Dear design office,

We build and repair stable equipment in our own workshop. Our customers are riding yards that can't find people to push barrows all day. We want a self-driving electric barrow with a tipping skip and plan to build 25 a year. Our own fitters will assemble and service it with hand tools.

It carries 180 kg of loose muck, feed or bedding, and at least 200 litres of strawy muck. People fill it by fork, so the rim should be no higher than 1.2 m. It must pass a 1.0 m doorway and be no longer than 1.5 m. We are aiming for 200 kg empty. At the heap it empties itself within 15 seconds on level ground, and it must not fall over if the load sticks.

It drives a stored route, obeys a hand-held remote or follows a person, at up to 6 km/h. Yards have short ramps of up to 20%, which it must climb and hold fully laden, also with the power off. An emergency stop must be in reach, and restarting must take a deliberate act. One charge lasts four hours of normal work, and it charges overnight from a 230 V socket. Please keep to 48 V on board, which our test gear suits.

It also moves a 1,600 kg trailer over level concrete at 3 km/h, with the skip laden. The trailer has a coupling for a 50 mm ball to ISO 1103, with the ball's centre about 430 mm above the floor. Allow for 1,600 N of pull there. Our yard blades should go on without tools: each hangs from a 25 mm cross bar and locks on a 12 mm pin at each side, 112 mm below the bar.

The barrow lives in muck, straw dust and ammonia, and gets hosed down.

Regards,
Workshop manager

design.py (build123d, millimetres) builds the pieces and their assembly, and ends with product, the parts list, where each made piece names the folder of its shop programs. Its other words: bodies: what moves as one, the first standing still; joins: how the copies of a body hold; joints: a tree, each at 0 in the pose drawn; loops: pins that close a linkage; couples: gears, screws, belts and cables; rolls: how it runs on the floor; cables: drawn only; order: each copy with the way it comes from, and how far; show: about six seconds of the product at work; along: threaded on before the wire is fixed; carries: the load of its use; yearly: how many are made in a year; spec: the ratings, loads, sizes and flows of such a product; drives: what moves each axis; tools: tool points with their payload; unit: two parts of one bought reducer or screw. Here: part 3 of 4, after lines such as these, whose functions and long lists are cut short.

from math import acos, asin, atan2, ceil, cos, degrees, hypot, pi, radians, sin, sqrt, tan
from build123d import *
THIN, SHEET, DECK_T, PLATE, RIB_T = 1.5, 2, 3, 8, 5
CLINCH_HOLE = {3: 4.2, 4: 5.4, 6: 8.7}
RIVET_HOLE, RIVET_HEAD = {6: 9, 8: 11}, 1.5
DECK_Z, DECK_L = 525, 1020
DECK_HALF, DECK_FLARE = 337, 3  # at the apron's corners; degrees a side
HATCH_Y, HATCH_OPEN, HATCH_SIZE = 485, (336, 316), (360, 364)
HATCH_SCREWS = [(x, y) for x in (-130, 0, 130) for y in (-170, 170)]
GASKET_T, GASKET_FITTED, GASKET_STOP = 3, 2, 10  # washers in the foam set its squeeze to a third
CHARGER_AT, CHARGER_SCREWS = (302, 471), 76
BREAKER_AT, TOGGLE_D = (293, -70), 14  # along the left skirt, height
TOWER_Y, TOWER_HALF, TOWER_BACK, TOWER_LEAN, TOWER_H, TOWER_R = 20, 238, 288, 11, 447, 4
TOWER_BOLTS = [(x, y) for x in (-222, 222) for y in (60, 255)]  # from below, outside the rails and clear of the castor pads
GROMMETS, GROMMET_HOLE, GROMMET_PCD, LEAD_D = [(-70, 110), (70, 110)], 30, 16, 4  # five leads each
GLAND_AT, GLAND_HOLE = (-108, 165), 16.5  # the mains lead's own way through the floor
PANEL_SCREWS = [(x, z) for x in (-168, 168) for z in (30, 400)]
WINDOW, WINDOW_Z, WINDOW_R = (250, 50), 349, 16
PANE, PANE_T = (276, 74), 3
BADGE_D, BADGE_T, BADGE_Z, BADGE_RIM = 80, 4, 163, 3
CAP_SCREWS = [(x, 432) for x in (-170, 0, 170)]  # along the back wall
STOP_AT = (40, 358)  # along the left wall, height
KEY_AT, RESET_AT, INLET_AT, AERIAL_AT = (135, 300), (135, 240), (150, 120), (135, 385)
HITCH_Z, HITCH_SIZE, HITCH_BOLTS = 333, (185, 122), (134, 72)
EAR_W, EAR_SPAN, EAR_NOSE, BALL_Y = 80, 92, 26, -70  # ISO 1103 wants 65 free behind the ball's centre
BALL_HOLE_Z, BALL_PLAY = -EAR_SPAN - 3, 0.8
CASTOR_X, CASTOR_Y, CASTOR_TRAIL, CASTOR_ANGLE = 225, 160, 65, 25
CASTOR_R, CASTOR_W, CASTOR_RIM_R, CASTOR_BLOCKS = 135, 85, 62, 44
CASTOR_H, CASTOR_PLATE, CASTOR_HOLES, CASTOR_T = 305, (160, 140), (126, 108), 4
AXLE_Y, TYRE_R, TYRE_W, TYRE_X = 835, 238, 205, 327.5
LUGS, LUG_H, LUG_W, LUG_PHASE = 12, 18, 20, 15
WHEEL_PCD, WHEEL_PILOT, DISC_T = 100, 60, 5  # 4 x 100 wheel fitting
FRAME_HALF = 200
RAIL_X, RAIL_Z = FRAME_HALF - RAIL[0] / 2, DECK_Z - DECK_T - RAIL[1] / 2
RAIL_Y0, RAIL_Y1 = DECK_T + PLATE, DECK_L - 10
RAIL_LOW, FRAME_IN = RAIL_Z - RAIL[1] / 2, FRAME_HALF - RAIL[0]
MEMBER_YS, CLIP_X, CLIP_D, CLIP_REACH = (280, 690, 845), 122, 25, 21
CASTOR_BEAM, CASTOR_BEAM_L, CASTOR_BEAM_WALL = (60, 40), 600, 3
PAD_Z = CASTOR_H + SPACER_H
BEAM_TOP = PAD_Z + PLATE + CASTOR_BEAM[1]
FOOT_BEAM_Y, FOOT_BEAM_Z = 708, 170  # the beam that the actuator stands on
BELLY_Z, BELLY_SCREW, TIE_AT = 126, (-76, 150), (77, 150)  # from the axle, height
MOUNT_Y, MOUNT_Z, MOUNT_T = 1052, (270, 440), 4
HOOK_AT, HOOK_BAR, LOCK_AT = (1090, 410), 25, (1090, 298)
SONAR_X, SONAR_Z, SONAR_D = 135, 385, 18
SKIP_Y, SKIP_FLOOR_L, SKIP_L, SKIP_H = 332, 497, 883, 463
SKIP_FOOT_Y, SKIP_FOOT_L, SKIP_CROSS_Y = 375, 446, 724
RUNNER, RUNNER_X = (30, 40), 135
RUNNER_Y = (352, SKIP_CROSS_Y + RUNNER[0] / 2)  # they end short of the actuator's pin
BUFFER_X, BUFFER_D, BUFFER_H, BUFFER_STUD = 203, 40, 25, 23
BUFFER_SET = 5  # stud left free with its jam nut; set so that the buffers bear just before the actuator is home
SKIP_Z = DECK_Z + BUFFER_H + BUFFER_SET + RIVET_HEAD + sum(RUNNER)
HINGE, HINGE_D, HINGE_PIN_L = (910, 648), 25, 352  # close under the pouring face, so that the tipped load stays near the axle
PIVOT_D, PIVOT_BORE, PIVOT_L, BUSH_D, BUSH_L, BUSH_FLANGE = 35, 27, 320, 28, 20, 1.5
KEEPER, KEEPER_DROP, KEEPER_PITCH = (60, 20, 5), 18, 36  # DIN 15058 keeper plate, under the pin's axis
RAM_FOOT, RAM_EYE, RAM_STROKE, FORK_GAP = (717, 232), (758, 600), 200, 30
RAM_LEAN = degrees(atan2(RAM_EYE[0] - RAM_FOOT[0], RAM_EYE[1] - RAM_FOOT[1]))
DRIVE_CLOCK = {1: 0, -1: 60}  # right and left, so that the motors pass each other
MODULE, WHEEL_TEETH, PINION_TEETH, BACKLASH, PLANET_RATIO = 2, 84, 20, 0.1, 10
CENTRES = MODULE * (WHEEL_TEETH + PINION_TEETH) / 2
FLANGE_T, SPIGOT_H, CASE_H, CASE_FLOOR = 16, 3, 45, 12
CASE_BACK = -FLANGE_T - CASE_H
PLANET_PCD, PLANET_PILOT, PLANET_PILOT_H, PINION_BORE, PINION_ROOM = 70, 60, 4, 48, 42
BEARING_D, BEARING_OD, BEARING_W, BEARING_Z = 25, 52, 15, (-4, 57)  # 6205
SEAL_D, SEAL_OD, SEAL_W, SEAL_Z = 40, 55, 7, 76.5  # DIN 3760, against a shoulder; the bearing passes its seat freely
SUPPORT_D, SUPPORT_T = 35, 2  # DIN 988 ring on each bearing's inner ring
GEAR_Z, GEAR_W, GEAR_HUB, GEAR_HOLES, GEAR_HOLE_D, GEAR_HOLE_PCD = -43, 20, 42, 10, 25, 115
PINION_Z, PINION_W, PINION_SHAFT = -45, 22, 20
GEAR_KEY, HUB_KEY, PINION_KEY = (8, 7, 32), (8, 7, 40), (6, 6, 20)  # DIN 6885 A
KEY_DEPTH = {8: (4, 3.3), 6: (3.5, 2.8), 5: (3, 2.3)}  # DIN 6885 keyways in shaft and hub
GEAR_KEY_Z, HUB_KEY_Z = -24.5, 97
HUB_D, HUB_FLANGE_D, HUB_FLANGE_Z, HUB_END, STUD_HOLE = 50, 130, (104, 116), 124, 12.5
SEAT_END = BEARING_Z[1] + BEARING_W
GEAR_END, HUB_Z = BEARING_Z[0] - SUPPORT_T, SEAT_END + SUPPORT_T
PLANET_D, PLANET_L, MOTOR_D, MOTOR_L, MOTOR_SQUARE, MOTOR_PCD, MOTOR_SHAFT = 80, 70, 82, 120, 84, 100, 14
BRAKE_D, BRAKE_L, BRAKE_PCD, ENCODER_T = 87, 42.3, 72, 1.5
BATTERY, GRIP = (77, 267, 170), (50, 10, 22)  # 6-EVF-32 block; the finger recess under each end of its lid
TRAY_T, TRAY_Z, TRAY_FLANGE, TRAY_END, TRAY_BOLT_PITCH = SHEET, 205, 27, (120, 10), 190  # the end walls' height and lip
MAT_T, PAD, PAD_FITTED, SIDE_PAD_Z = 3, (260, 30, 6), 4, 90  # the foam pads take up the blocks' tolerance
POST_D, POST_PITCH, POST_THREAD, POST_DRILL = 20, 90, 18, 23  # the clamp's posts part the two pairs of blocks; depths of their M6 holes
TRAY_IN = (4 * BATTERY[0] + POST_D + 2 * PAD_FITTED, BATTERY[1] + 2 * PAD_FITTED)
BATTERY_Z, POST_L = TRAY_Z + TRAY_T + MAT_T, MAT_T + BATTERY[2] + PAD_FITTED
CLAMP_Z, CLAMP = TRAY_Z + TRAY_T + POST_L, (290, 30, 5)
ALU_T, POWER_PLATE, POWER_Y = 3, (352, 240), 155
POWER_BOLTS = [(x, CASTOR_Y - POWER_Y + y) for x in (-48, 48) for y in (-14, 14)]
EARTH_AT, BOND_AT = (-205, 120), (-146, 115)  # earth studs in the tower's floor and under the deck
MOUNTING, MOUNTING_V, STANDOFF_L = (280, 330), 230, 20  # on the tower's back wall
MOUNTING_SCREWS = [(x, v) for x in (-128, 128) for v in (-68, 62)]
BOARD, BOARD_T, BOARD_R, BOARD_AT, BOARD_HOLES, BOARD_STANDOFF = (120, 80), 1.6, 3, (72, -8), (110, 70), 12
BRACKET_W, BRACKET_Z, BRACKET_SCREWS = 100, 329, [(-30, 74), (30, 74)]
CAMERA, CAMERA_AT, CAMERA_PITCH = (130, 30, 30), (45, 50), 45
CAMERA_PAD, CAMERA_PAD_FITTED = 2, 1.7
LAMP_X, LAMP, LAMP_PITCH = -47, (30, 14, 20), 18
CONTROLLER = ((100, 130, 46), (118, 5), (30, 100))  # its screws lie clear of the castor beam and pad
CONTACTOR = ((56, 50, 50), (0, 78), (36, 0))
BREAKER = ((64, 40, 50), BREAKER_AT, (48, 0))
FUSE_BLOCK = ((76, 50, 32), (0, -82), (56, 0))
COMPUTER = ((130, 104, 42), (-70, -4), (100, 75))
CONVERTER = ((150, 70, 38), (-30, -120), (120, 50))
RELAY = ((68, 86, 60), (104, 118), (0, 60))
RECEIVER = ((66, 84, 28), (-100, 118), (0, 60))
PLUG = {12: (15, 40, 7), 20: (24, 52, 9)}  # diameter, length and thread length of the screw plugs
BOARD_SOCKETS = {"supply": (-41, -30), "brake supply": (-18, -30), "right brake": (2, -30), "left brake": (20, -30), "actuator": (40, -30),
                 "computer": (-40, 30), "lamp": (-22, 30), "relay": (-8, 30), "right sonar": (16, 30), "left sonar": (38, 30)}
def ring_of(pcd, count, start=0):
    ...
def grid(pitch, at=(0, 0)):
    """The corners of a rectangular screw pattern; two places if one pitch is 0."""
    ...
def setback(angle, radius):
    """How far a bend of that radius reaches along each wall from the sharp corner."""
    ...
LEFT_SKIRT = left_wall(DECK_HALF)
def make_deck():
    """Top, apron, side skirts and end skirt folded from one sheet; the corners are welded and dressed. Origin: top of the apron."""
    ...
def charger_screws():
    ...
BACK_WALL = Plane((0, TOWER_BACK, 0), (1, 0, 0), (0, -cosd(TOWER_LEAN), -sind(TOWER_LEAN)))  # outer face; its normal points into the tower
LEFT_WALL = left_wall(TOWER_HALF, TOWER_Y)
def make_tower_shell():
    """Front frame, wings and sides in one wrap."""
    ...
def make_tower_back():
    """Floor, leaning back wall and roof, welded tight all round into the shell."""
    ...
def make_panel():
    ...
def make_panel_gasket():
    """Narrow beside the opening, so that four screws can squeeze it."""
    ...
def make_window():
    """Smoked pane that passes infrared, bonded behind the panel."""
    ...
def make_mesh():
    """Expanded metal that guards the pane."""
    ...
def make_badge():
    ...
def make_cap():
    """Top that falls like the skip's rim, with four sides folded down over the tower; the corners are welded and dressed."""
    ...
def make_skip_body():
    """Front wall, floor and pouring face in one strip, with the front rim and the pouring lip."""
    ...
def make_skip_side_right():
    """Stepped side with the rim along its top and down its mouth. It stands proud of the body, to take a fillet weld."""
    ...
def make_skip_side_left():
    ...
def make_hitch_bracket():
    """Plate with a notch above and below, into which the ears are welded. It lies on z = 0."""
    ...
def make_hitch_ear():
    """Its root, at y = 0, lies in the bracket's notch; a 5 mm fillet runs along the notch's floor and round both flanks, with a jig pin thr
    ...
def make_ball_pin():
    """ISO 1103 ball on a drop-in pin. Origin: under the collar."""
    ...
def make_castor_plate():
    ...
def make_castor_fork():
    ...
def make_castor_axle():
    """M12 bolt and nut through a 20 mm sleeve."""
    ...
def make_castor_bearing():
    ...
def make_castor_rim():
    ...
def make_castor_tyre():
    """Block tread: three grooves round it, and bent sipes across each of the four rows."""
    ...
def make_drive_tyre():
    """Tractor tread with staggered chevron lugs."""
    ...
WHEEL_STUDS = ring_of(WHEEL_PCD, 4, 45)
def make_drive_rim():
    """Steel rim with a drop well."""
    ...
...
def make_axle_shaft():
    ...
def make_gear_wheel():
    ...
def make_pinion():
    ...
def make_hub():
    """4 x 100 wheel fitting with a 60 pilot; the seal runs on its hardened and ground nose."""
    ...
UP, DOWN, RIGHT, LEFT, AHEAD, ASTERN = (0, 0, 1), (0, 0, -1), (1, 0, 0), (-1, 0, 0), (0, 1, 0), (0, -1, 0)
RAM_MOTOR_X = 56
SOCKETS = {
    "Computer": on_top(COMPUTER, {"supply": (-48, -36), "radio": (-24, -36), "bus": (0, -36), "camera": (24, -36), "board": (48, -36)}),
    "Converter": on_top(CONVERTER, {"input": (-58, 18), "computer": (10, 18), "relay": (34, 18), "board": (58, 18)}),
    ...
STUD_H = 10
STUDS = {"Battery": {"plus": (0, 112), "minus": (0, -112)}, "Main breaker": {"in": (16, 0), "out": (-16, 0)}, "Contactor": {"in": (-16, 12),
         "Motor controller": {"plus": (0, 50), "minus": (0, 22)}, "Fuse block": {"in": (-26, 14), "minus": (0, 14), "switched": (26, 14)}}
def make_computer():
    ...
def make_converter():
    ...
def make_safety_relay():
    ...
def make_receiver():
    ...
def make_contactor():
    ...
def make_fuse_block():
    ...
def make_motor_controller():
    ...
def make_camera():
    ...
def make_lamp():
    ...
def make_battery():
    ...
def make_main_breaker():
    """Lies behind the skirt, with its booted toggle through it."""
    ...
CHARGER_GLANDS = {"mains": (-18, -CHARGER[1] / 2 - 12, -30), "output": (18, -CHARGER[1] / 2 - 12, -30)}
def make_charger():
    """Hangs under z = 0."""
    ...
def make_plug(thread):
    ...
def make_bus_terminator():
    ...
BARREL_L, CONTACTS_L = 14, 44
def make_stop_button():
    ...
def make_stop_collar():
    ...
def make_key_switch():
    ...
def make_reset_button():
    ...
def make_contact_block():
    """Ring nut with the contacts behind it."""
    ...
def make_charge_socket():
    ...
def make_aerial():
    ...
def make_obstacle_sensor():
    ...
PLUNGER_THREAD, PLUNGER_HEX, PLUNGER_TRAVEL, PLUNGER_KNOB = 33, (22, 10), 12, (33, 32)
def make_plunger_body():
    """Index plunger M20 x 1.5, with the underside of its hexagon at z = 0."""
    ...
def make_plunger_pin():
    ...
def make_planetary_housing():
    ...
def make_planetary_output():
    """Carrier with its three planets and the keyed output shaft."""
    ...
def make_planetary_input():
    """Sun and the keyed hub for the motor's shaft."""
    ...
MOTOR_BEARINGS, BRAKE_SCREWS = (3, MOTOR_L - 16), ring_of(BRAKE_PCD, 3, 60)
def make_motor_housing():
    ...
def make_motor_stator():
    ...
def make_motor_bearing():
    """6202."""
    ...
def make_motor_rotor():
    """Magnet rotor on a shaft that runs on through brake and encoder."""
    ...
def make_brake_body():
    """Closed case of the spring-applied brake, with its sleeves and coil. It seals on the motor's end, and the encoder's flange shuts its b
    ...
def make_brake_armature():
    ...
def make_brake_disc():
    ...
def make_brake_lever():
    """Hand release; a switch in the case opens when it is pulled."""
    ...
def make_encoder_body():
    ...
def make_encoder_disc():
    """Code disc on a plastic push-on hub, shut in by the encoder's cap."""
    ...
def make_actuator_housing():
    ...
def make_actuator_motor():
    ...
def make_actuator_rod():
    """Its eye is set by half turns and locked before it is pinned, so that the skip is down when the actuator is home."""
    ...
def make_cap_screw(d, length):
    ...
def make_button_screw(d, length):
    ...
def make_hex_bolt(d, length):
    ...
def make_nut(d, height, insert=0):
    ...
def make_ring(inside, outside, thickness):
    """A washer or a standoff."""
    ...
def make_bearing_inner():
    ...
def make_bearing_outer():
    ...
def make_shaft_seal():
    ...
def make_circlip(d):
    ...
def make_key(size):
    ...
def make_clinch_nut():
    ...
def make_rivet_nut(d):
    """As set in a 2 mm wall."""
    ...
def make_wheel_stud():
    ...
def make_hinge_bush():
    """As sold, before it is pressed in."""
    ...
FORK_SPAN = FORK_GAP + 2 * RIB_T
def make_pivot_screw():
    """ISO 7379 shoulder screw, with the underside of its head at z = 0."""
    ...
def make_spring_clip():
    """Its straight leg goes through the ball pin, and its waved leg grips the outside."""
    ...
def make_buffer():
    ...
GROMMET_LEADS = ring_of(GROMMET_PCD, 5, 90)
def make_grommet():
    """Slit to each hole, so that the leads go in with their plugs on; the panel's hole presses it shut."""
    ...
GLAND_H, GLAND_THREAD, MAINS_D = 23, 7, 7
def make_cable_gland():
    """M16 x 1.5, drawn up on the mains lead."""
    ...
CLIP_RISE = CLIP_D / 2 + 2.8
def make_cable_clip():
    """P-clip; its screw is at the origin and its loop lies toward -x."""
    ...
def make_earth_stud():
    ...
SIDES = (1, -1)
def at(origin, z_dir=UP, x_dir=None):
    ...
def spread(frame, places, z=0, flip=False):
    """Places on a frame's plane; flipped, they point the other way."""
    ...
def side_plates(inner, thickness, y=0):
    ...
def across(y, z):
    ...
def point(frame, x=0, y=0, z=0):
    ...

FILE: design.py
ORIGIN, DECK, SKIP = Location(), Pos(0, 0, DECK_Z), Pos(0, SKIP_Y, SKIP_Z)
FRONT = at((0, TOWER_Y - GASKET_FITTED, DECK_Z), ASTERN, RIGHT)  # the panel's back

BACK = DECK * BACK_WALL.location
MOUNTED = BACK * Pos(0, MOUNTING_V, STANDOFF_L)
INSIDE = MOUNTED * Pos(0, 0, ALU_T)
SHELF = DECK * Pos(0, 0, BRACKET_Z)
STOP, KEY, RESET, INLET, AERIAL = spread(DECK * LEFT_WALL.location, [STOP_AT, KEY_AT, RESET_AT, INLET_AT, AERIAL_AT], flip=True)
HITCH, BALL = at((0, 0, HITCH_Z), ASTERN, RIGHT), Pos(0, BALL_Y, HITCH_Z + EAR_SPAN / 2)
POWER, TRAY, CLAMP_BAR = Pos(0, POWER_Y, BEAM_TOP), Pos(0, HATCH_Y, TRAY_Z), Pos(0, HATCH_Y, CLAMP_Z)
HATCH = Pos(0, HATCH_Y, DECK_Z + GASKET_FITTED)
CHARGER_PLACE = Pos(*CHARGER_AT, DECK_Z - DECK_T) * Rot(0, 0, -DECK_FLARE)
CASTORS = [Pos(s * CASTOR_X, CASTOR_Y, 0) for s in SIDES]
FORKS = [c * Rot(0, 0, CASTOR_ANGLE) for c in CASTORS]
CASTOR_AXLES = [f * at((0, -CASTOR_TRAIL, CASTOR_R), RIGHT, UP) for f in FORKS]
AXLES = [at((s * FRAME_HALF, AXLE_Y, TYRE_R), (s, 0, 0), AHEAD) for s in SIDES]
DRIVES = [axle * Rot(0, 0, s * DRIVE_CLOCK[s]) for axle, s in zip(AXLES, SIDES)]
PINIONS = [d * Pos(CENTRES, 0, PINION_Z) * Rot(0, 0, 180 / PINION_TEETH) for d in DRIVES]
STACKS = [d * Pos(CENTRES, 0, CASE_BACK) * Rot(180, 0, 0) for d in DRIVES]
MOTORS = [s * Pos(0, 0, PLANET_L) for s in STACKS]
BRAKES = [m * Pos(0, 0, MOTOR_L) for m in MOTORS]
ENCODERS = [b * Pos(0, 0, BRAKE_L) for b in BRAKES]
RAM = Pos(0, *RAM_FOOT) * Rot(-RAM_LEAN, 0, 0)
RAM_PINS = [at((-FORK_GAP / 2 - RIB_T, *pin), LEFT, UP) for pin in (RAM_FOOT, RAM_EYE)]
HINGE_AXIS = at((0, *HINGE), RIGHT, AHEAD)
CLIPS = [at((s * CLIP_X, y, RAIL_LOW - RIVET_HEAD), DOWN, (s, 0, 0)) for y in MEMBER_YS for s in SIDES]
RAIL_NUTS = [at((s * RAIL_X, HATCH_Y, RAIL_LOW), DOWN, (-s, 0, 0)) for s in SIDES]
RAIL_CLIPS = [n * Pos(0, 0, RIVET_HEAD + TRAY_T) for n in RAIL_NUTS]
TRAY_BOLTS = spread(Pos(0, HATCH_Y, RAIL_LOW), grid((2 * RAIL_X, TRAY_BOLT_PITCH)), flip=True)
BUFFERS = spread(Pos(0, SKIP_FOOT_Y, SKIP_Z - sum(RUNNER)), grid((2 * BUFFER_X, 0)), flip=True)
LOCKS = [at((s * FRAME_IN, *LOCK_AT), (-s, 0, 0), UP) for s in SIDES]  # where the plungers' threads end, flush with the cheeks
LOCKS.append(at((PLATE - FRAME_IN, *BODY_LOCK_AT), LEFT, UP))  # the body lock, drawn back in its rest position
PLUNGERS = [lock * Pos(0, 0, PLUNGER_THREAD) for lock in LOCKS]
BELLY_BOLTS, TIE_BOLTS = ([at((s * (FRAME_HALF + PLATE + SHEET), AXLE_Y + y, z), (s, 0, 0)) for s in SIDES] for y, z in (BELLY_SCREW, TIE_AT))
BATTERY_XS = [s * (POST_D / 2 + k * BATTERY[0]) for s, k in ((1, 1.5), (1, 0.5), (-1, 0.5), (-1, 1.5))]
BATTERIES = [Pos(x, HATCH_Y, BATTERY_Z) * Rot(0, 0, 180 * k) for k, x in enumerate(BATTERY_XS)]
BATTERY_PADS = [TRAY * at((i * TRAY_IN[0] / 2, j * TRAY_IN[1] / 2, SIDE_PAD_Z), (-i, -j, 0), (j, i, 0)) for i, j in ((1, 0), (-1, 0), (0, 1), (0, -1))]
EARTH_STUDS = [(DECK * Pos(*EARTH_AT, 0), SHEET), (DECK * Pos(*BOND_AT, 0) * Rot(180, 0, 0), DECK_T)]
GLAND = DECK * Pos(*GLAND_AT, SHEET)
KEEPERS = [at((s * FRAME_IN, HINGE[0], HINGE[1] - KEEPER_DROP), (s, 0, 0), AHEAD) for s in SIDES]
BOARD_PLACE = MOUNTED * Pos(*BOARD_AT, BOARD_STANDOFF)
LAMP_PLACE = SHELF * Pos(LAMP_X, CAMERA_AT[1] - 8, ALU_T)
UNITS = {
    "Computer-1": INSIDE * Pos(*COMPUTER[1]), "Converter-1": INSIDE * Pos(*CONVERTER[1]), "Safety relay-1": INSIDE * Pos(*RELAY[1]), "Receiver-1": INSIDE * Pos(*RECEIVER[1]),
    "Camera-1": SHELF * Pos(*CAMERA_AT, ALU_T + CAMERA_PAD_FITTED), "Contactor-1": POWER * Pos(*CONTACTOR[1], ALU_T), "Fuse block-1": POWER * Pos(*FUSE_BLOCK[1], ALU_T),
    "Main breaker-1": DECK * LEFT_SKIRT.location * Pos(*BREAKER_AT, DECK_T), "Actuator housing-1": RAM,
    **{f"Motor controller-{k}": POWER * Pos(*place, ALU_T) for k, place in enumerate(CONTROLLER_PLACES, 1)},
    **{f"{piece}-{k}": place for piece, places in (("Motor housing", MOTORS), ("Brake body", BRAKES), ("Encoder body", ENCODERS)) for k, place in enumerate(places, 1)},
    **{f"Obstacle sensor-{k}": at((s * SONAR_X, MOUNT_Y + MOUNT_T, SONAR_Z), AHEAD) for k, s in enumerate(SIDES, 1)},
    **{f"Battery-{k}": place for k, place in enumerate(BATTERIES, 1)},
}


def socket(copy, name):
    origin, direction, _ = SOCKETS[copy.rpartition("-")[0]][name]
    return UNITS[copy] * at(origin, direction)


BUS_END = ("Motor controller-2", "bus out")
PLUGGED = {thread: [(copy, name) for copy in UNITS for name, (_, _, size) in SOCKETS.get(copy.rpartition("-")[0], {}).items()
                    if size == thread and (copy, name) != BUS_END] for thread in PLUG}

# M6 button screws and the clinch nuts behind the sheet that they go into: place of the head, depth of the nut
COVER_FIXINGS = {
    "panel": (spread(FRONT, PANEL_SCREWS, SHEET), 2 * SHEET + GASKET_FITTED),
    "cap": (spread(BACK, CAP_SCREWS, -SHEET, flip=True), 2 * SHEET),
    "tower": (spread(DECK, TOWER_BOLTS, -DECK_T, flip=True), DECK_T + SHEET),
    "hatch": (spread(HATCH, HATCH_SCREWS, SHEET), SHEET + GASKET_FITTED + DECK_T),
    "bracket": (spread(INSIDE, BRACKET_SCREWS, ALU_T), 2 * ALU_T),
}
COVER_SCREWS = {**{name: places for name, (places, _) in COVER_FIXINGS.items()}, "mounting": spread(INSIDE, MOUNTING_SCREWS), "belly": BELLY_BOLTS}
CLINCH_NUTS = {**{name: [p * Pos(0, 0, -depth) * Rot(180, 0, 0) for p in places] for name, (places, depth) in COVER_FIXINGS.items()}, "power": spread(POWER, POWER_BOLTS, ALU_T)}
UNIT_SCREWS = {"power": spread(POWER, POWER_SCREWS, flip=True), "tower": spread(MOUNTED, TOWER_UNIT_SCREWS, flip=True), "shelf": spread(SHELF, SHELF_SCREWS, flip=True),
               "breaker": spread(UNITS["Main breaker-1"], grid(BREAKER[2]), -DECK_T, flip=True)}


def copies(piece, *places):
    """One shape in each of the places, which come in lists."""
    return [place * piece for group in places for place in group]


if __name__ == "__main__":
    assembly = Compound(children=[
        DECK * make_deck(),  # Deck-1
        *copies(make_rail(), [at((s * RAIL_X, (RAIL_Y0 + RAIL_Y1) / 2, RAIL_Z), AHEAD, RIGHT) for s in SIDES]),  # Rail
        *copies(make_cross_member(), [across(y, RAIL_Z) for y in MEMBER_YS]),  # Cross member
        across(FOOT_BEAM_Y, FOOT_BEAM_Z) * make_actuator_beam(),  # Actuator beam-1
        across(CASTOR_Y, BEAM_TOP - CASTOR_BEAM[1] / 2) * make_castor_beam(),  # Castor beam-1
        *copies(make_castor_pad(), [c * Pos(0, 0, PAD_Z) for c in CASTORS]),  # Castor pad
        *copies(make_front_cheek(), side_plates(FRAME_HALF, RIB_T, CASTOR_Y)),  # Front cheek
        at((0, RAIL_Y0, 0), ASTERN, RIGHT) * make_hitch_plate(),  # Hitch plate-1
        *copies(make_motor_plate(), side_plates(FRAME_HALF, PLATE, AXLE_Y)),  # Motor plate
        *copies(make_tool_cheek(), side_plates(FRAME_IN - PLATE, PLATE)),  # Tool cheek
        at((0, MOUNT_Y + MOUNT_T, 0), ASTERN, RIGHT) * make_mount_plate(),  # Mount plate-1
        *copies(make_actuator_lug(), side_plates(FORK_GAP / 2, RIB_T)),  # Actuator lug
        *copies(make_plunger_body(), PLUNGERS),  # Locking pin body
        *copies(make_plunger_pin(), PLUNGERS[:2], [PLUNGERS[2] * Pos(0, 0, PLUNGER_TRAVEL)]),  # Locking pin
        *copies(make_nut(20, 10), [lock * Pos(0, 0, PLATE) for lock in LOCKS]),  # Locking pin nut
        *copies(make_obstacle_sensor(), [UNITS[f"Obstacle sensor-{k}"] for k in (1, 2)]),  # Obstacle sensor
        *copies(make_nut(SONAR_D, 4), [UNITS[f"Obstacle sensor-{k}"] * Pos(0, 0, -MOUNT_T) * Rot(180, 0, 0) for k in (1, 2)]),  # Sensor nut
        # hitch
        HITCH * make_hitch_bracket(),  # Hitch bracket-1
        *copies(make_hitch_ear(), [Pos(0, 0, HITCH_Z + z) for z in (EAR_SPAN / 2 - PLATE, -EAR_SPAN / 2)]),  # Hitch ear
        BALL * make_ball_pin(),  # Ball pin-1
        BALL * Pos(0, 0, BALL_HOLE_Z) * make_spring_clip(),  # Spring clip-1
        *copies(make_ring(13, 37, 3), spread(HITCH, grid(HITCH_BOLTS), PLATE)),  # Hitch washer
        *copies(make_hex_bolt(12, 40), spread(HITCH, grid(HITCH_BOLTS), PLATE + 3)),  # Hitch bolt
        *copies(make_nut(12, 10.8, 3.6), spread(HITCH, grid(HITCH_BOLTS), -RAIL_Y0, True)),  # Hitch nut
        # castors
        *copies(make_castor_plate(), CASTORS),  # Castor plate
        *copies(make_castor_fork(), FORKS),  # Castor fork
        *copies(make_castor_axle(), CASTOR_AXLES),  # Castor axle
        *copies(make_castor_bearing(), [a * Pos(0, 0, z) for a in CASTOR_AXLES for z in (24, -36)]),  # Castor bearing
        *copies(make_castor_rim(), CASTOR_AXLES),  # Castor rim
        *copies(make_castor_tyre(), CASTOR_AXLES),  # Castor tyre
        *copies(make_castor_spacer(), *[spread(c, grid(CASTOR_HOLES), CASTOR_H) for c in CASTORS]),  # Castor spacer
        *copies(make_hex_bolt(10, 45), *[spread(c, grid(CASTOR_HOLES), CASTOR_H - CASTOR_T, True) for c in CASTORS]),  # Castor bolt
        *copies(make_nut(10, 8.4, 3), *[spread(c, grid(CASTOR_HOLES), PAD_Z + PLATE) for c in CASTORS]),  # Castor nut
        # drive units
        *copies(make_axle_housing(), AXLES),  # Axle housing
        *copies(make_gear_case(), DRIVES),  # Gear case
        *copies(make_axle_shaft(), DRIVES),  # Axle shaft
        *copies(make_bearing_inner(), [d * Pos(0, 0, z) for d in DRIVES for z in BEARING_Z]),  # Bearing inner ring
        *copies(make_bearing_outer(), [d * Pos(0, 0, z) for d in DRIVES for z in BEARING_Z]),  # Bearing outer ring
        *copies(make_ring(BEARING_D, SUPPORT_D, SUPPORT_T), [d * Pos(0, 0, z) for d in DRIVES for z in (GEAR_END, SEAT_END)]),  # Support ring
        *copies(make_shaft_seal(), [d * Pos(0, 0, SEAL_Z + SEAL_W) * Rot(180, 0, 0) for d in DRIVES]),  # Shaft seal
        *copies(make_key(GEAR_KEY), [d * at((BEARING_D / 2 - KEY_DEPTH[8][0], 0, GEAR_KEY_Z), RIGHT, UP) for d in DRIVES]),  # Gear key
        *copies(make_key(HUB_KEY), [d * at((BEARING_D / 2 - KEY_DEPTH[8][0], 0, HUB_KEY_Z), RIGHT, UP) for d in DRIVES]),  # Hub key
        *copies(make_gear_wheel(), DRIVES),  # Gear wheel
        *copies(make_circlip(25), [d * Pos(0, 0, GEAR_Z - 1.25) for d in DRIVES]),  # Circlip
        *copies(make_hub(), DRIVES),  # Hub
        *copies(make_wheel_stud(), *[spread(d, WHEEL_STUDS, HUB_FLANGE_Z[0]) for d in DRIVES]),  # Wheel stud
        *copies(make_ring(21, 37, 3), [d * Pos(0, 0, HUB_END) for d in DRIVES]),  # Hub washer
        *copies(make_nut(20, 18, 6), [d * Pos(0, 0, HUB_END + 3) for d in DRIVES]),  # Hub nut
        *copies(make_pinion(), PINIONS),  # Pinion
        *copies(make_circlip(20), [p * Pos(0, 0, PINION_W + 0.05) for p in PINIONS]),  # Pinion circlip
        *copies(make_planetary_housing(), STACKS),  # Planetary housing
        *copies(make_planetary_output(), [s * Rot(0, 0, -180 / PINION_TEETH) for s in STACKS]),  # Planetary output
        *copies(make_planetary_input(), STACKS),  # Planetary input
        *copies(make_motor_housing(), MOTORS),  # Motor housing
        *copies(make_motor_stator(), MOTORS),  # Motor stator
        *copies(make_motor_bearing(), [m * Pos(0, 0, z) for m in MOTORS for z in MOTOR_BEARINGS]),  # Motor bearing
        *copies(make_motor_rotor(), MOTORS),  # Motor rotor
        *copies(make_brake_body(), BRAKES),  # Brake body
        *copies(make_brake_armature(), BRAKES),  # Brake armature
        *copies(make_brake_disc(), BRAKES),  # Brake disc
        *copies(make_brake_lever(), BRAKES),  # Brake lever
        *copies(make_encoder_body(), ENCODERS),  # Encoder body
        *copies(make_encoder_disc(), [e * Pos(0, 0, 2) for e in ENCODERS]),  # Encoder disc
        *copies(make_cap_screw(6, 55), *[spread(d, CASE_SCREWS, CASE_BACK, True) for d in DRIVES],
                *[spread(d, [p for p in PLANET_SCREWS if p != POCKET_SCREW], -FLANGE_T) for d in DRIVES]),  # Case screw
        *copies(make_cap_screw(6, 16), [d * Pos(*POCKET_SCREW, CASE_BACK + CASE_FLOOR - POCKET_SINK[1]) for d in DRIVES]),  # Pocket screw
        *copies(make_cap_screw(6, 20), *[spread(m, ring_of(MOTOR_PCD, 4, 45), 10) for m in MOTORS]),  # Motor screw
        *copies(make_cap_screw(4, 50), *[spread(e, BRAKE_SCREWS, ENCODER_T) for e in ENCODERS]),  # Brake screw
        *copies(make_ring(10.5, 20, 2), *[spread(a, DRIVE_BOLTS, PLATE) for a in AXLES], TIE_BOLTS),  # Drive washer
        *copies(make_hex_bolt(10, 25), *[spread(a, DRIVE_BOLTS, PLATE + 2) for a in AXLES], [p * Pos(0, 0, 2) for p in TIE_BOLTS]),  # Drive bolt
        *copies(make_drive_rim(), [d * Pos(0, 0, TYRE_X - FRAME_HALF) for d in DRIVES]),  # Drive rim
        *copies(make_drive_tyre(), [at((s * TYRE_X, AXLE_Y, TYRE_R), RIGHT, AHEAD) * Rot(0, 0, LUG_PHASE) for s in SIDES]),  # Drive tyre
        *copies(make_nut(12, 10.8, 3.6), *[spread(d, WHEEL_STUDS, HUB_FLANGE_Z[1] + DISC_T) for d in DRIVES]),  # Wheel nut
        across(AXLE_Y + TIE_AT[0], TIE_AT[1]) * make_tie_bar(),  # Tie bar-1
        Pos(0, AXLE_Y, BELLY_Z) * make_belly_plate(),  # Belly plate-1
        # supply
        TRAY * make_battery_tray(),  # Battery tray-1
        TRAY * Pos(0, 0, TRAY_T) * make_battery_mat(),  # Battery mat-1
        *copies(make_battery_pad(), BATTERY_PADS, [CLAMP_BAR * Rot(180, 0, 0)]),  # Battery pad
        *copies(make_battery(), BATTERIES),  # Battery
        CLAMP_BAR * make_battery_clamp(),  # Battery clamp-1
        *copies(make_clamp_post(), spread(TRAY, POSTS, TRAY_T + POST_L / 2)),  # Clamp post
        *copies(make_button_screw(6, 16), spread(TRAY, POSTS, flip=True), spread(CLAMP_BAR, POSTS, CLAMP[2])),  # Post screw
        UNITS["Main breaker-1"] * make_main_breaker(),  # Main breaker-1
        *copies(make_rivet_nut(8), TRAY_BOLTS, BUFFERS),  # Rivet nut M8
        *copies(make_hex_bolt(8, 20), [p * Pos(0, 0, RIVET_HEAD + TRAY_T) for p in TRAY_BOLTS]),  # Tray bolt
        HATCH * make_hatch(),  # Hatch-1
        HATCH * Pos(0, 0, -GASKET_FITTED) * make_hatch_gasket(),  # Hatch gasket-1
        *copies(make_ring(6.4, GASKET_STOP, GASKET_FITTED), spread(HATCH, HATCH_SCREWS, -GASKET_FITTED), spread(FRONT, PANEL_SCREWS, -GASKET_FITTED)),  # Gasket stop
        CHARGER_PLACE * make_charger(),  # Charger-1
        *copies(make_button_screw(8, 16), spread(DECK, charger_screws())),  # Charger screw
        POWER * make_power_plate(),  # Power plate-1
        *copies(make_motor_controller(), [UNITS[f"Motor controller-{k}"] for k in (1, 2)]),  # Motor controller
        UNITS["Contactor-1"] * make_contactor(),  # Contactor-1
        UNITS["Fuse block-1"] * make_fuse_block(),  # Fuse block-1
        *copies(make_cap_screw(6, 12), spread(POWER, POWER_BOLTS, -CASTOR_BEAM_WALL, True)),  # Power plate screw
        *copies(make_rivet_nut(6), [c * Pos(0, 0, -RIVET_HEAD) for c in CLIPS], RAIL_NUTS),  # Rivet nut M6
        *copies(make_cable_clip(), CLIPS, RAIL_CLIPS),  # Cable clip
        *copies(make_button_screw(6, 16), [c * Pos(0, 0, 2) for c in CLIPS + RAIL_CLIPS]),  # Clip screw
        # tower
        DECK * make_tower_shell(),  # Tower shell-1
        DECK * make_tower_back(),  # Tower back-1
        FRONT * make_panel(),  # Panel-1
        FRONT * Pos(0, 0, -GASKET_FITTED) * make_panel_gasket(),  # Panel gasket-1
        FRONT * Pos(0, WINDOW_Z, -PANE_T) * make_window(),  # Window-1
        FRONT * Pos(0, WINDOW_Z, 0) * make_mesh(),  # Window mesh-1
        FRONT * Pos(0, BADGE_Z, SHEET) * make_badge(),  # Badge-1
        DECK * make_cap(),  # Cap-1
        *copies(make_grommet(), spread(DECK, GROMMETS, SHEET)),  # Grommet
        GLAND * make_cable_gland(),  # Cable gland-1
        GLAND * Pos(0, 0, -SHEET) * Rot(180, 0, 0) * make_nut(16, 5),  # Gland nut-1
        *copies(make_earth_stud(), [place for place, _ in EARTH_STUDS]),  # Earth stud
        *copies(make_nut(6, 5.2, 1.8), [place * Pos(0, 0, sheet) for place, sheet in EARTH_STUDS]),  # Earth nut
        STOP * make_stop_button(),  # Stop button-1
        STOP * make_stop_collar(),  # Stop collar-1
        KEY * make_key_switch(),  # Key switch-1
        *copies(make_contact_block(), [STOP]),  # Stop contacts
        *copies(make_contact_block(), [KEY]),  # Key contacts
        RESET * make_reset_button(),  # Reset button-1
        *copies(make_contact_block(), [RESET]),  # Reset contacts
        INLET * make_charge_socket(),  # Charge socket-1
        AERIAL * make_aerial(),  # Aerial-1
        *copies(make_nut(22, 5), [p * Pos(0, 0, -SHEET) * Rot(180, 0, 0) for p in (INLET, AERIAL)]),  # Panel nut
        *copies(make_ring(6, CLINCH_HOLE[6], STANDOFF_L), spread(MOUNTED, MOUNTING_SCREWS, -STANDOFF_L)),  # Plate standoff
        MOUNTED * make_mounting_plate(),  # Mounting plate-1
        UNITS["Computer-1"] * make_computer(),  # Computer-1
        UNITS["Converter-1"] * make_converter(),  # Converter-1
        UNITS["Safety relay-1"] * make_safety_relay(),  # Safety relay-1
        UNITS["Receiver-1"] * make_receiver(),  # Receiver-1
        BOARD_PLACE * make_interface_board(),  # Interface board-1
        *copies(make_ring(3, CLINCH_HOLE[3], BOARD_STANDOFF), spread(BOARD_PLACE, grid(BOARD_HOLES), -BOARD_STANDOFF)),  # Board standoff
        *copies(make_button_screw(3, 8), spread(BOARD_PLACE, grid(BOARD_HOLES), BOARD_T)),  # Board screw
        DECK * make_sensor_bracket(),  # Sensor bracket-1
        SHELF * Pos(*CAMERA_AT, ALU_T) * make_camera_pad(),  # Camera pad-1
        UNITS["Camera-1"] * make_camera(),  # Camera-1
        LAMP_PLACE * make_lamp(),  # Lamp-1
        *copies(make_plug(12), [socket(*s) for s in PLUGGED[12]]),  # Signal plug
        *copies(make_plug(20), [socket(*s) for s in PLUGGED[20]]),  # Power plug
        socket(*BUS_END) * make_bus_terminator(),  # Bus terminator-1
        *copies(make_button_screw(6, 12), *COVER_SCREWS.values()),  # Cover screw
        *copies(make_clinch_nut(), *CLINCH_NUTS.values()),  # Clinch nut
        *copies(make_button_screw(4, 10), *UNIT_SCREWS.values()),  # Unit screw
        # skip
        SKIP * make_skip_body(),  # Skip body-1
        SKIP * make_skip_side_right(),  # Skip side right-1
        SKIP * make_skip_side_left(),  # Skip side left-1
        *copies(make_runner(), [at((s * RUNNER_X, sum(RUNNER_Y) / 2, SKIP_Z - RUNNER[1] / 2), AHEAD, RIGHT) for s in SIDES]),  # Runner
        at((0, RUNNER_Y[0] + MIDDLE_RUNNER_L / 2, SKIP_Z - RUNNER[1] / 2), AHEAD, RIGHT) * make_middle_runner(),  # Middle runner-1
        across(SKIP_CROSS_Y, SKIP_Z - RUNNER[1] / 2) * make_skip_cross_tube(),  # Skip cross tube-1
        across(SKIP_FOOT_Y, SKIP_Z - RUNNER[1] - RUNNER[0] / 2) * make_skip_foot(),  # Skip foot-1
        *copies(make_skip_rib(), side_plates(FORK_GAP / 2, RIB_T)),  # Skip rib
        *copies(make_outer_rib(), side_plates(RUNNER_X + RUNNER[0] / 2, RIB_T)),  # Outer rib
        HINGE_AXIS * make_pivot_tube(),  # Pivot tube-1

        *copies(make_hinge_bush(), [at((s * PIVOT_L / 2, *HINGE), (s, 0, 0)) for s in SIDES]),  # Hinge bush
        HINGE_AXIS * make_hinge_pin(),  # Hinge pin-1
        *copies(make_pin_keeper(), KEEPERS),  # Pin keeper
        *copies(make_cap_screw(6, 12), *[spread(k, grid((KEEPER_PITCH, 0)), KEEPER[2]) for k in KEEPERS]),  # Keeper screw
        *copies(make_buffer(), [b * Pos(0, 0, RIVET_HEAD + BUFFER_SET) for b in BUFFERS]),  # Buffer
        *copies(make_nut(8, 4), [b * Pos(0, 0, RIVET_HEAD) for b in BUFFERS]),  # Buffer nut
        RAM * make_actuator_housing(),  # Actuator housing-1
        RAM * Pos(RAM_MOTOR_X, 0, 0) * make_actuator_motor(),  # Actuator motor-1
        RAM * make_actuator_rod(),  # Actuator rod-1
        *copies(make_pivot_screw(), RAM_PINS),  # Pivot screw
        *copies(make_ring(10.5, 20, 2), [p * Pos(0, 0, -FORK_SPAN - 2) for p in RAM_PINS]),  # Pivot washer
        *copies(make_nut(10, 8.4, 3), [p * Pos(0, 0, -FORK_SPAN - 2) * Rot(180, 0, 0) for p in RAM_PINS]),  # Pivot nut
    ])


# ---------------------------------------------------------------- harness

def cable(d, finish, *corners, swings=0):
    """A cable through corners, each rounded; the last corners, as many as swings, move with the actuator."""
    p = [Vector(c) for c in corners]
    ways = [(b - a).normalized() for a, b in zip(p, p[1:])]
    bodies = ["frame"] * (len(p) - swings) + ["actuator"] * swings
    through = [(bodies[0], p[0], ways[0])]
    for k in range(1, len(p) - 1):
        reach = max(setback(ways[k - 1].get_angle(ways[k]), 3.3 * d), d)
        through += [(bodies[k], p[k] - ways[k - 1] * reach, ways[k - 1]), (bodies[k], p[k] + ways[k] * reach, ways[k])]
    through.append((bodies[-1], p[-1], ways[-1]))
    return {"d": d, "finish": finish + " rubber", "through": [[body, [round(v, 2) for v in spot], [round(v, 4) for v in heading]] for body, spot, heading in through]}


def plug(copy, name, out):
    """The tail of a plug, and a point so far out from it."""
    length = PLUG[SOCKETS[copy.rpartition("-")[0]][name][2]][1]
    return [point(socket(copy, name), z=length + run) for run in (0, out)]


def rise(copy, name, level):
    """From a socket in the tower up to a level over the mounting plate."""
    start = point(BOARD_PLACE, *BOARD_SOCKETS[name], BOARD_T) if copy == "Board" else plug(copy + "-1", name, 0)[0]
    u, v, _ = point(INSIDE.inverse(), *start)
    return [start, point(INSIDE, u, v, level)]


def link(a, b, level, *via, finish="grey"):
    return cable(4, finish, *rise(*a, level), *[point(INSIDE, u, v, level) for u, v in via], *rise(*b, level)[::-1])


def stud(copy, name):
    kind = copy.rpartition("-")[0]
    top = {"Battery": BATTERY, "Main breaker": BREAKER[0], "Contactor": CONTACTOR[0], "Motor controller": CONTROLLER[0], "Fuse block": FUSE_BLOCK[0]}[kind][2]
    return point(UNITS[copy], *STUDS[kind][name], top + STUD_H)


def through_floor(side, lead, top, bottom):
    """Down through one of the five holes of the grommet on that side."""
    (x, y), (dx, dy) = GROMMETS[side > 0], GROMMET_LEADS[lead]
    return [(x + dx, y + dy, DECK_Z + top), (x + dx, y + dy, bottom)]


LANES = {"phases": (0, -7), "hall": (-8, -2), "encoder": (8, -2), "brake": (-7, 5), "sonar": (-2, 9), "signal": (0, 2), "power": (6, 6)}  # side by side in the clips


def lane(s, name, last, front_clip=True):
    """Through the clips and round the outside of the battery tray, so that the hatch stays clear."""
    (dx, dz), inner, outer = LANES[name], CLIP_X - CLIP_REACH, RAIL_X + CLIP_REACH
    z, skew = RAIL_LOW - RIVET_HEAD - CLIP_RISE + dz, 0.65 * dx
    front = [(inner, MEMBER_YS[0] - 45, z), (inner, MEMBER_YS[0] + 22 - skew, z)] if front_clip else []
    corners = [*front, (outer, HATCH_Y - 135 - skew, z - TRAY_T), (outer, HATCH_Y + 135 + skew, z - TRAY_T), (inner, MEMBER_YS[1] - 28 + skew, z), (inner, last, z)]
    return [(s * (x + dx), y, height) for x, y, height in corners]


def drive_cables(k):
    """Each motor's tail lies on the far side, so its cables run along the other rail, to that side's controller."""
    s, motor, controller = -SIDES[k - 1], f"Motor housing-{k}", f"Motor controller-{3 - k}"
    last = AXLE_Y + (117 if k == 1 else -50)
    out = []
    for name, d, finish, run in (("phases", 9, "orange", 30), ("hall", 5, "grey", 18)):
        tail = plug(motor, name, run)
        drop = [(tail[1].X, tail[1].Y + 4, 405)] if k == 1 else []
        out.append(cable(d, finish, *plug(controller, name, 26), *lane(s, name, last, False), *drop, *tail[::-1]))
    ends = {"encoder": plug(f"Encoder body-{k}", "signal", 20), "brake": plug(f"Brake body-{k}", "coil", 18)}
    climb = {name: [(end[1].X, end[1].Y, 420), *([] if k == 1 else [(end[1].X, AXLE_Y + 35, 426)])][::-1] for name, end in ends.items()}
    out.append(cable(5, "green", *plug(controller, "encoder", 34), *lane(s, "encoder", last, False), *climb["encoder"], *ends["encoder"][::-1]))
    out.append(cable(4, "blue", *rise("Board", ("right brake", "left brake")[k - 1], (116, 103)[k - 1]), *through_floor(s, 0, 60, 492), *lane(s, "brake", last),
                     *climb["brake"], *ends["brake"][::-1]))
    out.append(cable(4, "grey", *rise("Board", ("left sonar", "right sonar")[k - 1], 110), *through_floor(s, 4, 70, 480), *lane(s, "sonar", AXLE_Y + 117),
                     *plug(f"Obstacle sensor-{3 - k}", "link", 18)[::-1]))
    return out


def wall_device(frame, depth, out, y=0):
    return [point(frame, 0, y, -depth - run) for run in (0, out)]


def to_charger(name, place, y):
    """Through the right front clip, across under the rail at y, and up into the charger's gland."""
    (x, start, z), (gx, gy, gz) = lane(1, place, y)[0], CHARGER_GLANDS[name]
    return [(x, start, z), (x, y, z), (CHARGER_AT[0] + gx - 30, y, z), *[point(CHARGER_PLACE, gx, gy - run, gz) for run in (36, 0)]]


# Rails
#   48 V battery: four 12 V 32 Ah traction blocks in series, 10 mm2 leads to the 60 A main breaker and on to the contactor; the fuse block taps it for the key (5 A) and the charger (10 A).
#     The breaker's toggle is the isolator, and is worked from outside with the skip down.
#     80% of the charge is 1.23 kWh: four hours at 305 W, which is driving (350 W, laden one way) for five sixths of the time and standing (65 W) for the rest.
#   48 V switched: contactor, 80 A; both motor controllers (15 A rated, 30 A peak each; they cut off at 42 V) and, through a 10 A fuse, the actuator (7 A).
#   48 V minus: battery, both controllers, the fuse block's bar; from there it runs as the second core of the key, charger and actuator leads. It is not on the frame.
#   24 V: isolated converter behind the key switch, 6 A; computer 1.5 A, safety relay 0.2 A, interface board 0.2 A and its brakes 1.7 A.
#   24 V safe: the safety relay's three contacts; they feed the contactor's coil, 0.4 A, close the board's brake loop (2.5 A fuse), 0.83 A a brake, and enable both controllers, 20 mA.
#   5 V: regulator on the interface board, 50 mA; its controller and watchdog. Camera and receiver are fed by the computer.
#   230 V: fused charge socket to charger, 1.5 A, in a three-core lead; its earth also goes to the tower's stud, and from there to the deck's.
#     The charger's inhibit contact lies in series with the key's fuse, so that the machine is dead while it is plugged in.
# Loads
#   Motors: phases (3 x 4 mm2), Hall sensors and encoder each go to a motor controller; the computer commands both over the CAN bus.
#   Brakes: one MOSFET each on the interface board, with a 20 V suppressor in the freewheel path, so that they close in about 30 ms.
#     Each four-core lead also carries the switch of the hand release; both switches lie in the heartbeat loop, so a released brake stops the drives.
#   Actuator: its own driver; raise and lower lines from the interface board, on only while the remote's key is held. Its position signal comes back in the same five-core lead.
#   Obstacle sensors and lamp: interface board. Camera and receiver: computer. There is no fan; the tower's walls shed its 45 W at about 12 K.
#   Stop button (2 NC), radio stop and the board's heartbeat: safety relay, which drops the contactor, disables the controllers and lets both brakes close.
#     The heartbeat passes a watchdog on the board, so only a running pulse train holds it. The relay comes in again only at the reset button,
#     and only if the contactor's mirror contact, which is in the coil's four-core lead, shows that it has opened.
# Ring lugs and rubber boots on the studs, and the leads' housings in the board's headers, are not drawn
CABLES = [
    *[cable(7, "red", a, (a + b) / 2 + Vector(0, 0, 22), b) for a, b in [(stud(f"Battery-{k}", "plus"), stud(f"Battery-{k + 1}", "minus")) for k in (1, 2, 3)]],
    cable(7, "red", stud("Battery-4", "plus"), (-130, 330, 400), (-235, 330, 420), stud("Main breaker-1", "in")),
    cable(7, "red", stud("Main breaker-1", "out"), (-235, 316, 392), (-60, 322, 384), (-20, 290, 440), stud("Contactor-1", "in")),
    *[cable(7, "red", stud("Contactor-1", "out"), stud(f"Motor controller-{k}", "plus")) for k in (1, 2)],
    cable(7, "black", stud("Battery-1", "minus"), (156, 290, 394), (156, 262, 432), stud("Motor controller-1", "minus")),
    cable(7, "black", stud("Motor controller-2", "minus"), (-72, 182, 432), (-40, 182, 412), (40, 182, 412), (72, 182, 432), stud("Motor controller-1", "minus")),
    cable(4, "red", stud("Contactor-1", "in"), (-38, 225, 444), (-38, 130, 425), stud("Fuse block-1", "in")),
    cable(4, "red", stud("Contactor-1", "out"), (38, 225, 444), (38, 130, 425), stud("Fuse block-1", "switched")),
    cable(4, "black", stud("Motor controller-1", "minus"), (64, 164, 431), (40, 148, 402), (0, 125, 418), stud("Fuse block-1", "minus")),
    cable(6, "black", *plug("Fuse block-1", "charger", 30), (52, 120, 456), (52, 185, 450), *to_charger("output", "encoder", 308)),
    cable(MAINS_D, "black", *wall_device(INLET, 26, 40), point(GLAND, z=85), point(GLAND, z=-50), (100, 180, 450), *to_charger("mains", "phases", 317)),
    cable(3, "yellow", *wall_device(INLET, 26, 14, 5), (*EARTH_AT, DECK_Z + 50), (*EARTH_AT, DECK_Z + 16)),
    cable(4, "yellow", (*EARTH_AT, DECK_Z + 16), (-170, EARTH_AT[1], DECK_Z + 32), *through_floor(-1, 1, 32, 496), (-100, 96, 496), (-132, 96, 496), (*BOND_AT, DECK_Z - 16)),
    cable(4, "red", *plug("Fuse block-1", "key", 18), *through_floor(-1, 2, 120, 500)[::-1], *wall_device(KEY, CONTACTS_L, 30, 8)[::-1]),
    cable(4, "red", *wall_device(KEY, CONTACTS_L, 16, -8), point(INSIDE, -160, -102, 102), *rise("Converter", "input", 102)[::-1]),
    link(("Converter", "computer"), ("Computer", "supply"), 98, finish="red"),
    link(("Converter", "relay"), ("Safety relay", "supply"), 115, finish="red"),
    link(("Converter", "board"), ("Board", "supply"), 94, finish="red"),
    link(("Computer", "board"), ("Board", "computer"), 98),
    link(("Computer", "radio"), ("Receiver", "computer"), 104),
    link(("Receiver", "relay"), ("Safety relay", "radio"), 120, (-70, 55), (70, 55), finish="yellow"),
    link(("Safety relay", "heartbeat"), ("Board", "relay"), 126, (80, 62), finish="yellow"),
    link(("Safety relay", "brakes"), ("Board", "brake supply"), 121, finish="blue"),
    cable(4, "yellow", *rise("Safety relay", "stop", 131), point(INSIDE, 128, 45, 131), point(INSIDE, -160, 45, 131), *wall_device(STOP, CONTACTS_L, 30)[::-1]),
    cable(4, "yellow", *rise("Safety relay", "reset", 137), point(INSIDE, 50, 28, 137), point(INSIDE, -130, 28, 137), *wall_device(RESET, CONTACTS_L, 30)[::-1]),
    cable(3, "black", *rise("Receiver", "aerial", 94), *wall_device(AERIAL, BARREL_L, 30)[::-1]),
    cable(4, "grey", *rise("Computer", "camera", 110), (172, 55, DECK_Z + 230), *plug("Camera-1", "link", 22)[::-1]),
    cable(4, "grey", *[point(LAMP_PLACE, 0, LAMP[1] / 2 + run, 12) for run in (0, 28)], (-85, 88, DECK_Z + 344), (-85, 92, DECK_Z + 262), *rise("Board", "lamp", 106)[::-1]),
    cable(4, "violet", *rise("Computer", "bus", 116), *through_floor(1, 3, 60, 506), *plug("Motor controller-1", "bus in", 30)[::-1]),
    cable(4, "violet", *plug("Motor controller-1", "bus out", 28), (60, 138, 492), (-95, 138, 492), *plug("Motor controller-2", "bus in", 26)[::-1]),
    cable(4, "yellow", *rise("Safety relay", "contactor", 116), *through_floor(1, 1, 45, 502), *plug("Contactor-1", "coil", 28)[::-1]),
    cable(4, "yellow", *rise("Safety relay", "enable", 116), *through_floor(1, 2, 45, 500), (CONTROLLER[1][0], 35, 470), *plug("Motor controller-1", "enable", 20)[::-1]),
    cable(4, "yellow", *plug("Motor controller-1", "enable", 20), *plug("Motor controller-2", "enable", 20)[::-1]),
    cable(6, "black", *plug("Fuse block-1", "actuator", 30), (-30, 130, 458), (-107, 195, 450), *lane(-1, "power", 790), (-80, 805, 410), *plug("Actuator housing-1", "power", 44)[::-1], swings=2),
    cable(4, "grey", *rise("Board", "actuator", 122), *through_floor(-1, 3, 50, 466), *lane(-1, "signal", 774), (-80, 777, 410), *plug("Actuator housing-1", "signal", 44)[::-1], swings=2),
    *drive_cables(1), *drive_cables(2),
]

# ---------------------------------------------------------------- product

STEEL, STRONG_STEEL, ALU, ALU_SHEET = "mild steel S235", "structural steel S355", "aluminium 6061-T6", "aluminium 5052-H32"
RED, GREY, BLACK, ZINC = "#e5402f paint", "#7b7478 paint", "black paint", "zinc steel"
CASTOR = "swivel castor with pneumatic wheel 3.00-4, plate 160 x 140, height 305, 150 kg"
WHEEL = "wheel 18 x 8.50-8 tractor tread on steel rim, 4 x 100, 400 kg"
PLANETARY = "planetary gearbox 80 mm, 10:1, 40 N m, keyed output 20 mm for 2 kN radial"
MOTOR = "brushless motor 48 V 600 W 3000 rpm, 1.9 N m, Hall sensors, rear shaft, IP65"
BRAKE = "enclosed spring-applied brake 3 N m, 24 V 20 W, bore 14, 87 x 42.3, lockable hand release with monitoring switch, M12 socket, IP66"
ENCODER = "incremental encoder 5 V, 1024 lines, push-on hub for an 8 mm shaft, sealed cap and flange, M12 socket, IP67"
ACTUATOR = "electric linear actuator 48 V 7 A, 4500 N, 16 mm/s, stroke 200, end fitting adjustable by 5 each way, self-locking up to 6000 N at rest, hand drive, built-in driver, end switches and position signal 0.5 to 4.5 V, IP66"
STOP_BUTTON = "emergency stop button 22 mm, 36 mm head, twist release, 2 NC"
KEY_SWITCH = "panel key switch 22 mm, 2 positions, maintained, 60 V 6 A"
RESET_BUTTON = "panel push button 22 mm, flush, momentary, 1 NO, IP67"
CABLE_GLAND = "nylon screw gland M16 x 1.5 with locknut, drawn up on a 7 mm lead, IP68"
PLUNGER = "index plunger M20 x 1.5, pin 12, travel 12, with rest position"
PITCH = {3: 0.5, 4: 0.7, 6: 1, 8: 1.25, 10: 1.5, 12: 1.75}


def made(material, finish, *names, **more):
    return {name: {"folder": name.lower().replace(" ", "_"), "material": material, "finish": finish, **more} for name in names}


def thread(male, d, z0, z1, places=((0, 0),), pitch=None):
    return [{"male": male, "d": d, "pitch": pitch or PITCH[d], "from": [x, y, z0], "to": [x, y, z1]} for x, y in places]


def bought(name, material, finish, grams, threads=(), **more):
    return {"bought": name, "material": material, "finish": finish, "grams": grams, **({"threads": threads} if threads else {}), **more}


def socket_threads(unit):
    return [{"male": True, "d": d, "pitch": 1, "from": list(o), "to": [a + PLUG[d][2] * b for a, b in zip(o, v)]} for o, v, d in SOCKETS.get(unit, {}).values()]


def electrical(piece, name, finish, grams, pitch, material="aluminium"):
    return {piece: bought(name, material, finish, grams, thread(False, 4, 0, 9, grid(pitch)) + socket_threads(piece))}


BARREL, RING_NUT = thread(True, 22, 0, -BARREL_L, pitch=1.5), thread(False, 22, -SHEET, -BARREL_L - 1, pitch=1.5)
PIECES = {
    **made(STEEL, RED, "Deck", "Rail", "Cross member", "Actuator beam", "Castor beam", "Castor pad", "Front cheek", "Hitch plate", "Mount plate", "Actuator lug", "Hatch",
           "Tower shell", "Tower back", "Panel", "Runner", "Middle runner", "Skip cross tube", "Skip foot", "Skip rib", "Outer rib", "Pivot tube"),
    **made(STRONG_STEEL, RED, "Motor plate", "Skip body", "Skip side right", "Skip side left"),
    **made(STEEL, RED, "Tool cheek", threads=thread(False, 20, 0, PLATE, [LOCK_AT, BODY_LOCK_AT], 1.5) + thread(False, 6, 0, PLATE, KEEPER_SCREWS)),
    **made(STEEL, GREY, "Battery tray", "Battery clamp", "Belly plate"),
    **made(STEEL, ZINC, "Pin keeper"),
    **made(STEEL, BLACK, "Hitch bracket", "Hitch ear"),
    **made("free-cutting steel 11SMnPb30", ZINC, "Castor spacer", "Tie bar"),
    **made("alloy steel 42CrMo4", ZINC, "Ball pin"),
    **made("alloy steel 42CrMo4", "bright steel", "Axle shaft"),
    **made("steel C45", ZINC, "Hinge pin", "Hub"),
    **made("case-hardening steel 16MnCr5", "bright steel", "Gear wheel", "Pinion"),
    **made(ALU, "aluminium", "Axle housing", "Gear case", "Badge", "Clamp post"),
    **made(ALU_SHEET, "aluminium", "Power plate", "Mounting plate"),
    **made(ALU_SHEET, BLACK, "Sensor bracket"),
    **made(ALU_SHEET, GREY, "Cap"),
    **made("acrylic", "smoked clear", "Window"),
    **made("rubber EPDM", "black rubber", "Battery mat", "Camera pad"),
    **made("foam", "black foam", "Hatch gasket", "Panel gasket", "Battery pad"),  # soft closed-cell EPDM
    **made("FR4", "green plastic", "Interface board"),
    "Castor plate": bought(CASTOR, "steel", ZINC, 1050), "Castor fork": bought(CASTOR, "steel", ZINC, 1350), "Castor axle": bought(CASTOR, "steel", ZINC, 300),
    "Castor bearing": bought(CASTOR, "bearing steel", "bright steel", 69), "Castor rim": bought(CASTOR, "steel", ZINC, 520), "Castor tyre": bought(CASTOR, "rubber", "#4a4244 rubber", 800),
    "Drive rim": bought(WHEEL, "steel", "silver paint", 2900), "Drive tyre": bought(WHEEL, "rubber", "#303032 rubber", 5200),
    "Planetary housing": bought(PLANETARY, "steel and aluminium", BLACK, 1350, thread(False, 6, 0, 13, ring_of(PLANET_PCD, 4)) + thread(False, 6, PLANET_L, PLANET_L - 12, ring_of(MOTOR_PCD, 4, 45))),
    "Planetary output": bought(PLANETARY, "steel", "bright steel", 500), "Planetary input": bought(PLANETARY, "steel", "bright steel", 150),
    "Motor housing": bought(MOTOR, "aluminium", BLACK, 750, thread(False, 4, MOTOR_L, MOTOR_L - 9, BRAKE_SCREWS) + socket_threads("Motor housing")),
    "Motor stator": bought(MOTOR, "electrical steel and copper", "copper", 1450), "Motor rotor": bought(MOTOR, "steel and magnets", "bright steel", 750),
    "Motor bearing": bought(MOTOR, "bearing steel", "bright steel", 45),
    "Brake body": bought(BRAKE, "steel", ZINC, 925, socket_threads("Brake body")), "Brake armature": bought(BRAKE, "steel", "grey steel", 176), "Brake disc": bought(BRAKE, "steel hub with linings", BLACK, 80),
    "Brake lever": bought(BRAKE, "steel", ZINC, 50),
    "Encoder body": bought(ENCODER, "aluminium", "black plastic", 60, socket_threads("Encoder body")), "Encoder disc": bought(ENCODER, "polycarbonate", "black plastic", 3),
    "Actuator housing": bought(ACTUATOR, "aluminium", "aluminium", 2000, socket_threads("Actuator housing")), "Actuator motor": bought(ACTUATOR, "steel", BLACK, 1200),
    "Actuator rod": bought(ACTUATOR, "stainless steel", "chrome", 800),
    "Battery": bought("sealed lead traction battery 6-EVF-32, 12 V 32 Ah at the 3 h rate, 267 x 77 x 170", "ABS and lead", "dark grey plastic", 9800),
    **electrical("Main breaker", "sealed circuit breaker and isolator 80 V DC 60 A, toggle, panel mount, IP67", "black plastic", 170, BREAKER[2], "PBT"),
    "Charger": bought("battery charger 230 V to 48 V 5 A, IP67, with input fuse, thermal cut-out and drive inhibit", "aluminium", "black anodised aluminium", 950, thread(False, 8, 0, -15, grid((0, CHARGER_SCREWS)))),
    **electrical("Motor controller", "brushless motor controller 48 V, 20 A, 40 A peak, soft start, CAN, safe enable, Hall and encoder inputs, IP65", "blue anodised aluminium", 650, CONTROLLER[2]),
    **electrical("Contactor", "sealed contactor 48 V 80 A, coil 24 V, with mirror contact", "black plastic", 280, CONTACTOR[2], "PBT"),
    **electrical("Fuse block", "sealed fuse block 58 V, self-resetting 5 A, 10 A and 10 A, with minus bar", "dark grey plastic", 110, FUSE_BLOCK[2], "PA6"),
    **electrical("Computer", "fanless computer 24 V 25 W with CAN and inertial sensor", "black anodised aluminium", 650, COMPUTER[2]),
    **electrical("Converter", "isolated converter 48 V to 24 V, 150 W", "aluminium", 450, CONVERTER[2]),
    **electrical("Safety relay", "two-channel safety relay 24 V, three 6 A outputs, monitored manual reset and contactor feedback", "yellow plastic", 280, RELAY[2], "PA6"),
    # the transmitter has the drive stick, the mode, raise and lower keys and the radio stop; the operator carries it, so it is not drawn
    **electrical("Receiver", "radio receiver 2.4 GHz with stop output, 24 V, as a set with its paired hand transmitter", "grey plastic", 140, RECEIVER[2], "PC"),
    **electrical("Camera", "stereo depth camera 5 V 3 W, 0.4 to 6 m", "black anodised aluminium", 130, (CAMERA_PITCH, 0)),
    **electrical("Lamp", "status lamp 24 V 20 mA, three blue LEDs", "blue clear", 10, (LAMP_PITCH, 0), "PC"),
    "Obstacle sensor": bought("ultrasonic sensor M18, 24 V, 0.1 to 2 m, IP67", "brass", "nickel", 55, thread(True, SONAR_D, 0, -46, pitch=1) + socket_threads("Obstacle sensor")),
    "Sensor nut": bought("panel nut M18 x 1", "brass", "nickel", 8, thread(False, SONAR_D, 0, 4, pitch=1)),
    "Stop button": bought(STOP_BUTTON, "PA6", "#f0503c plastic", 20), "Stop collar": bought(STOP_BUTTON, "PA6", "yellow plastic", 12, BARREL),
    "Key switch": bought(KEY_SWITCH, "zinc alloy", "chrome", 36, BARREL),
    "Stop contacts": bought(STOP_BUTTON, "PA6", "grey plastic", 25, RING_NUT), "Key contacts": bought(KEY_SWITCH, "PA6", "grey plastic", 25, RING_NUT),
    "Reset button": bought(RESET_BUTTON, "PA6", "blue plastic", 12, BARREL), "Reset contacts": bought(RESET_BUTTON, "PA6", "grey plastic", 25, RING_NUT),
    "Charge socket": bought("mains inlet 250 V 10 A, 2 poles and earth, with 4 A fuse and sealing cap, IP67", "PA6", "black plastic", 30, BARREL),
    "Aerial": bought("puck aerial 2.4 GHz, IP67", "ASA", "black plastic", 35, BARREL),
    "Panel nut": bought("panel nut M22 x 1.5", "PA6", "grey plastic", 2, thread(False, 22, 0, 5, pitch=1.5)),
    "Signal plug": bought("keyed screw plug M12, 63 V 12 A, IP67", "TPU and brass", "black plastic", 14, thread(False, 12, 0, PLUG[12][2] + 1, pitch=1)),
    "Bus terminator": bought("CAN terminator M12, 120 ohm, IP67", "TPU and brass", "violet plastic", 9, thread(False, 12, 0, PLUG[12][2] + 1, pitch=1)),
    "Power plug": bought("keyed screw plug M20, 3 poles, 45 A, IP67", "zinc alloy", "nickel", 55, thread(False, 20, 0, PLUG[20][2] + 1, pitch=1)),
    "Window mesh": bought("expanded steel mesh 8 x 5, strand 1, black", "steel", BLACK, 38),
    "Locking pin body": bought(PLUNGER, "steel", ZINC, 66, thread(True, 20, -1, -PLUNGER_THREAD, pitch=1.5)), "Locking pin": bought(PLUNGER, "steel and PA6", "black plastic", 66),
    "Spring clip": bought("R-clip, wire 4 mm, for a 28 mm pin", "spring steel", ZINC, 15, flexible=True),
    "Buffer": bought("rubber foot with stud 40 x 25, M8 x 23, 72 kg", "rubber", "black rubber", 55, thread(True, 8, 0, -BUFFER_STUD)),
    "Cable gland": bought(CABLE_GLAND, "PA6", "grey plastic", 6.4, thread(True, 16, 0, -GLAND_THREAD, pitch=1.5)), "Gland nut": bought(CABLE_GLAND, "PA6", "grey plastic", 1.3, thread(False, 16, 0, 5, pitch=1.5)),
    "Grommet": bought("slit sealing grommet for five 4 mm leads, hole 30, panel 2, IP65", "rubber", "black rubber", 7, flexible=True),
    "Cable clip": bought("rubber-lined harness clip 25 mm with M6 eye", "steel", ZINC, 18),
    "Bearing inner ring": {"bought": "BEARING 6205"}, "Bearing outer ring": {"bought": "BEARING 6205"},
    "Shaft seal": bought("rotary shaft seal 40 x 55 x 7, type AS, nbr", "rubber", "black rubber", 16),
    "Support ring": bought("support ring 25 x 35 x 2, spring steel, DIN 988 SS", "spring steel", "bright steel", 7),
    "Gear key": bought("parallel key DIN6885 A 8 x 7 x 32, steel C45", "steel C45", "bright steel", 13),
    "Hub key": bought("parallel key DIN6885 A 8 x 7 x 40, steel C45", "steel C45", "bright steel", 17),
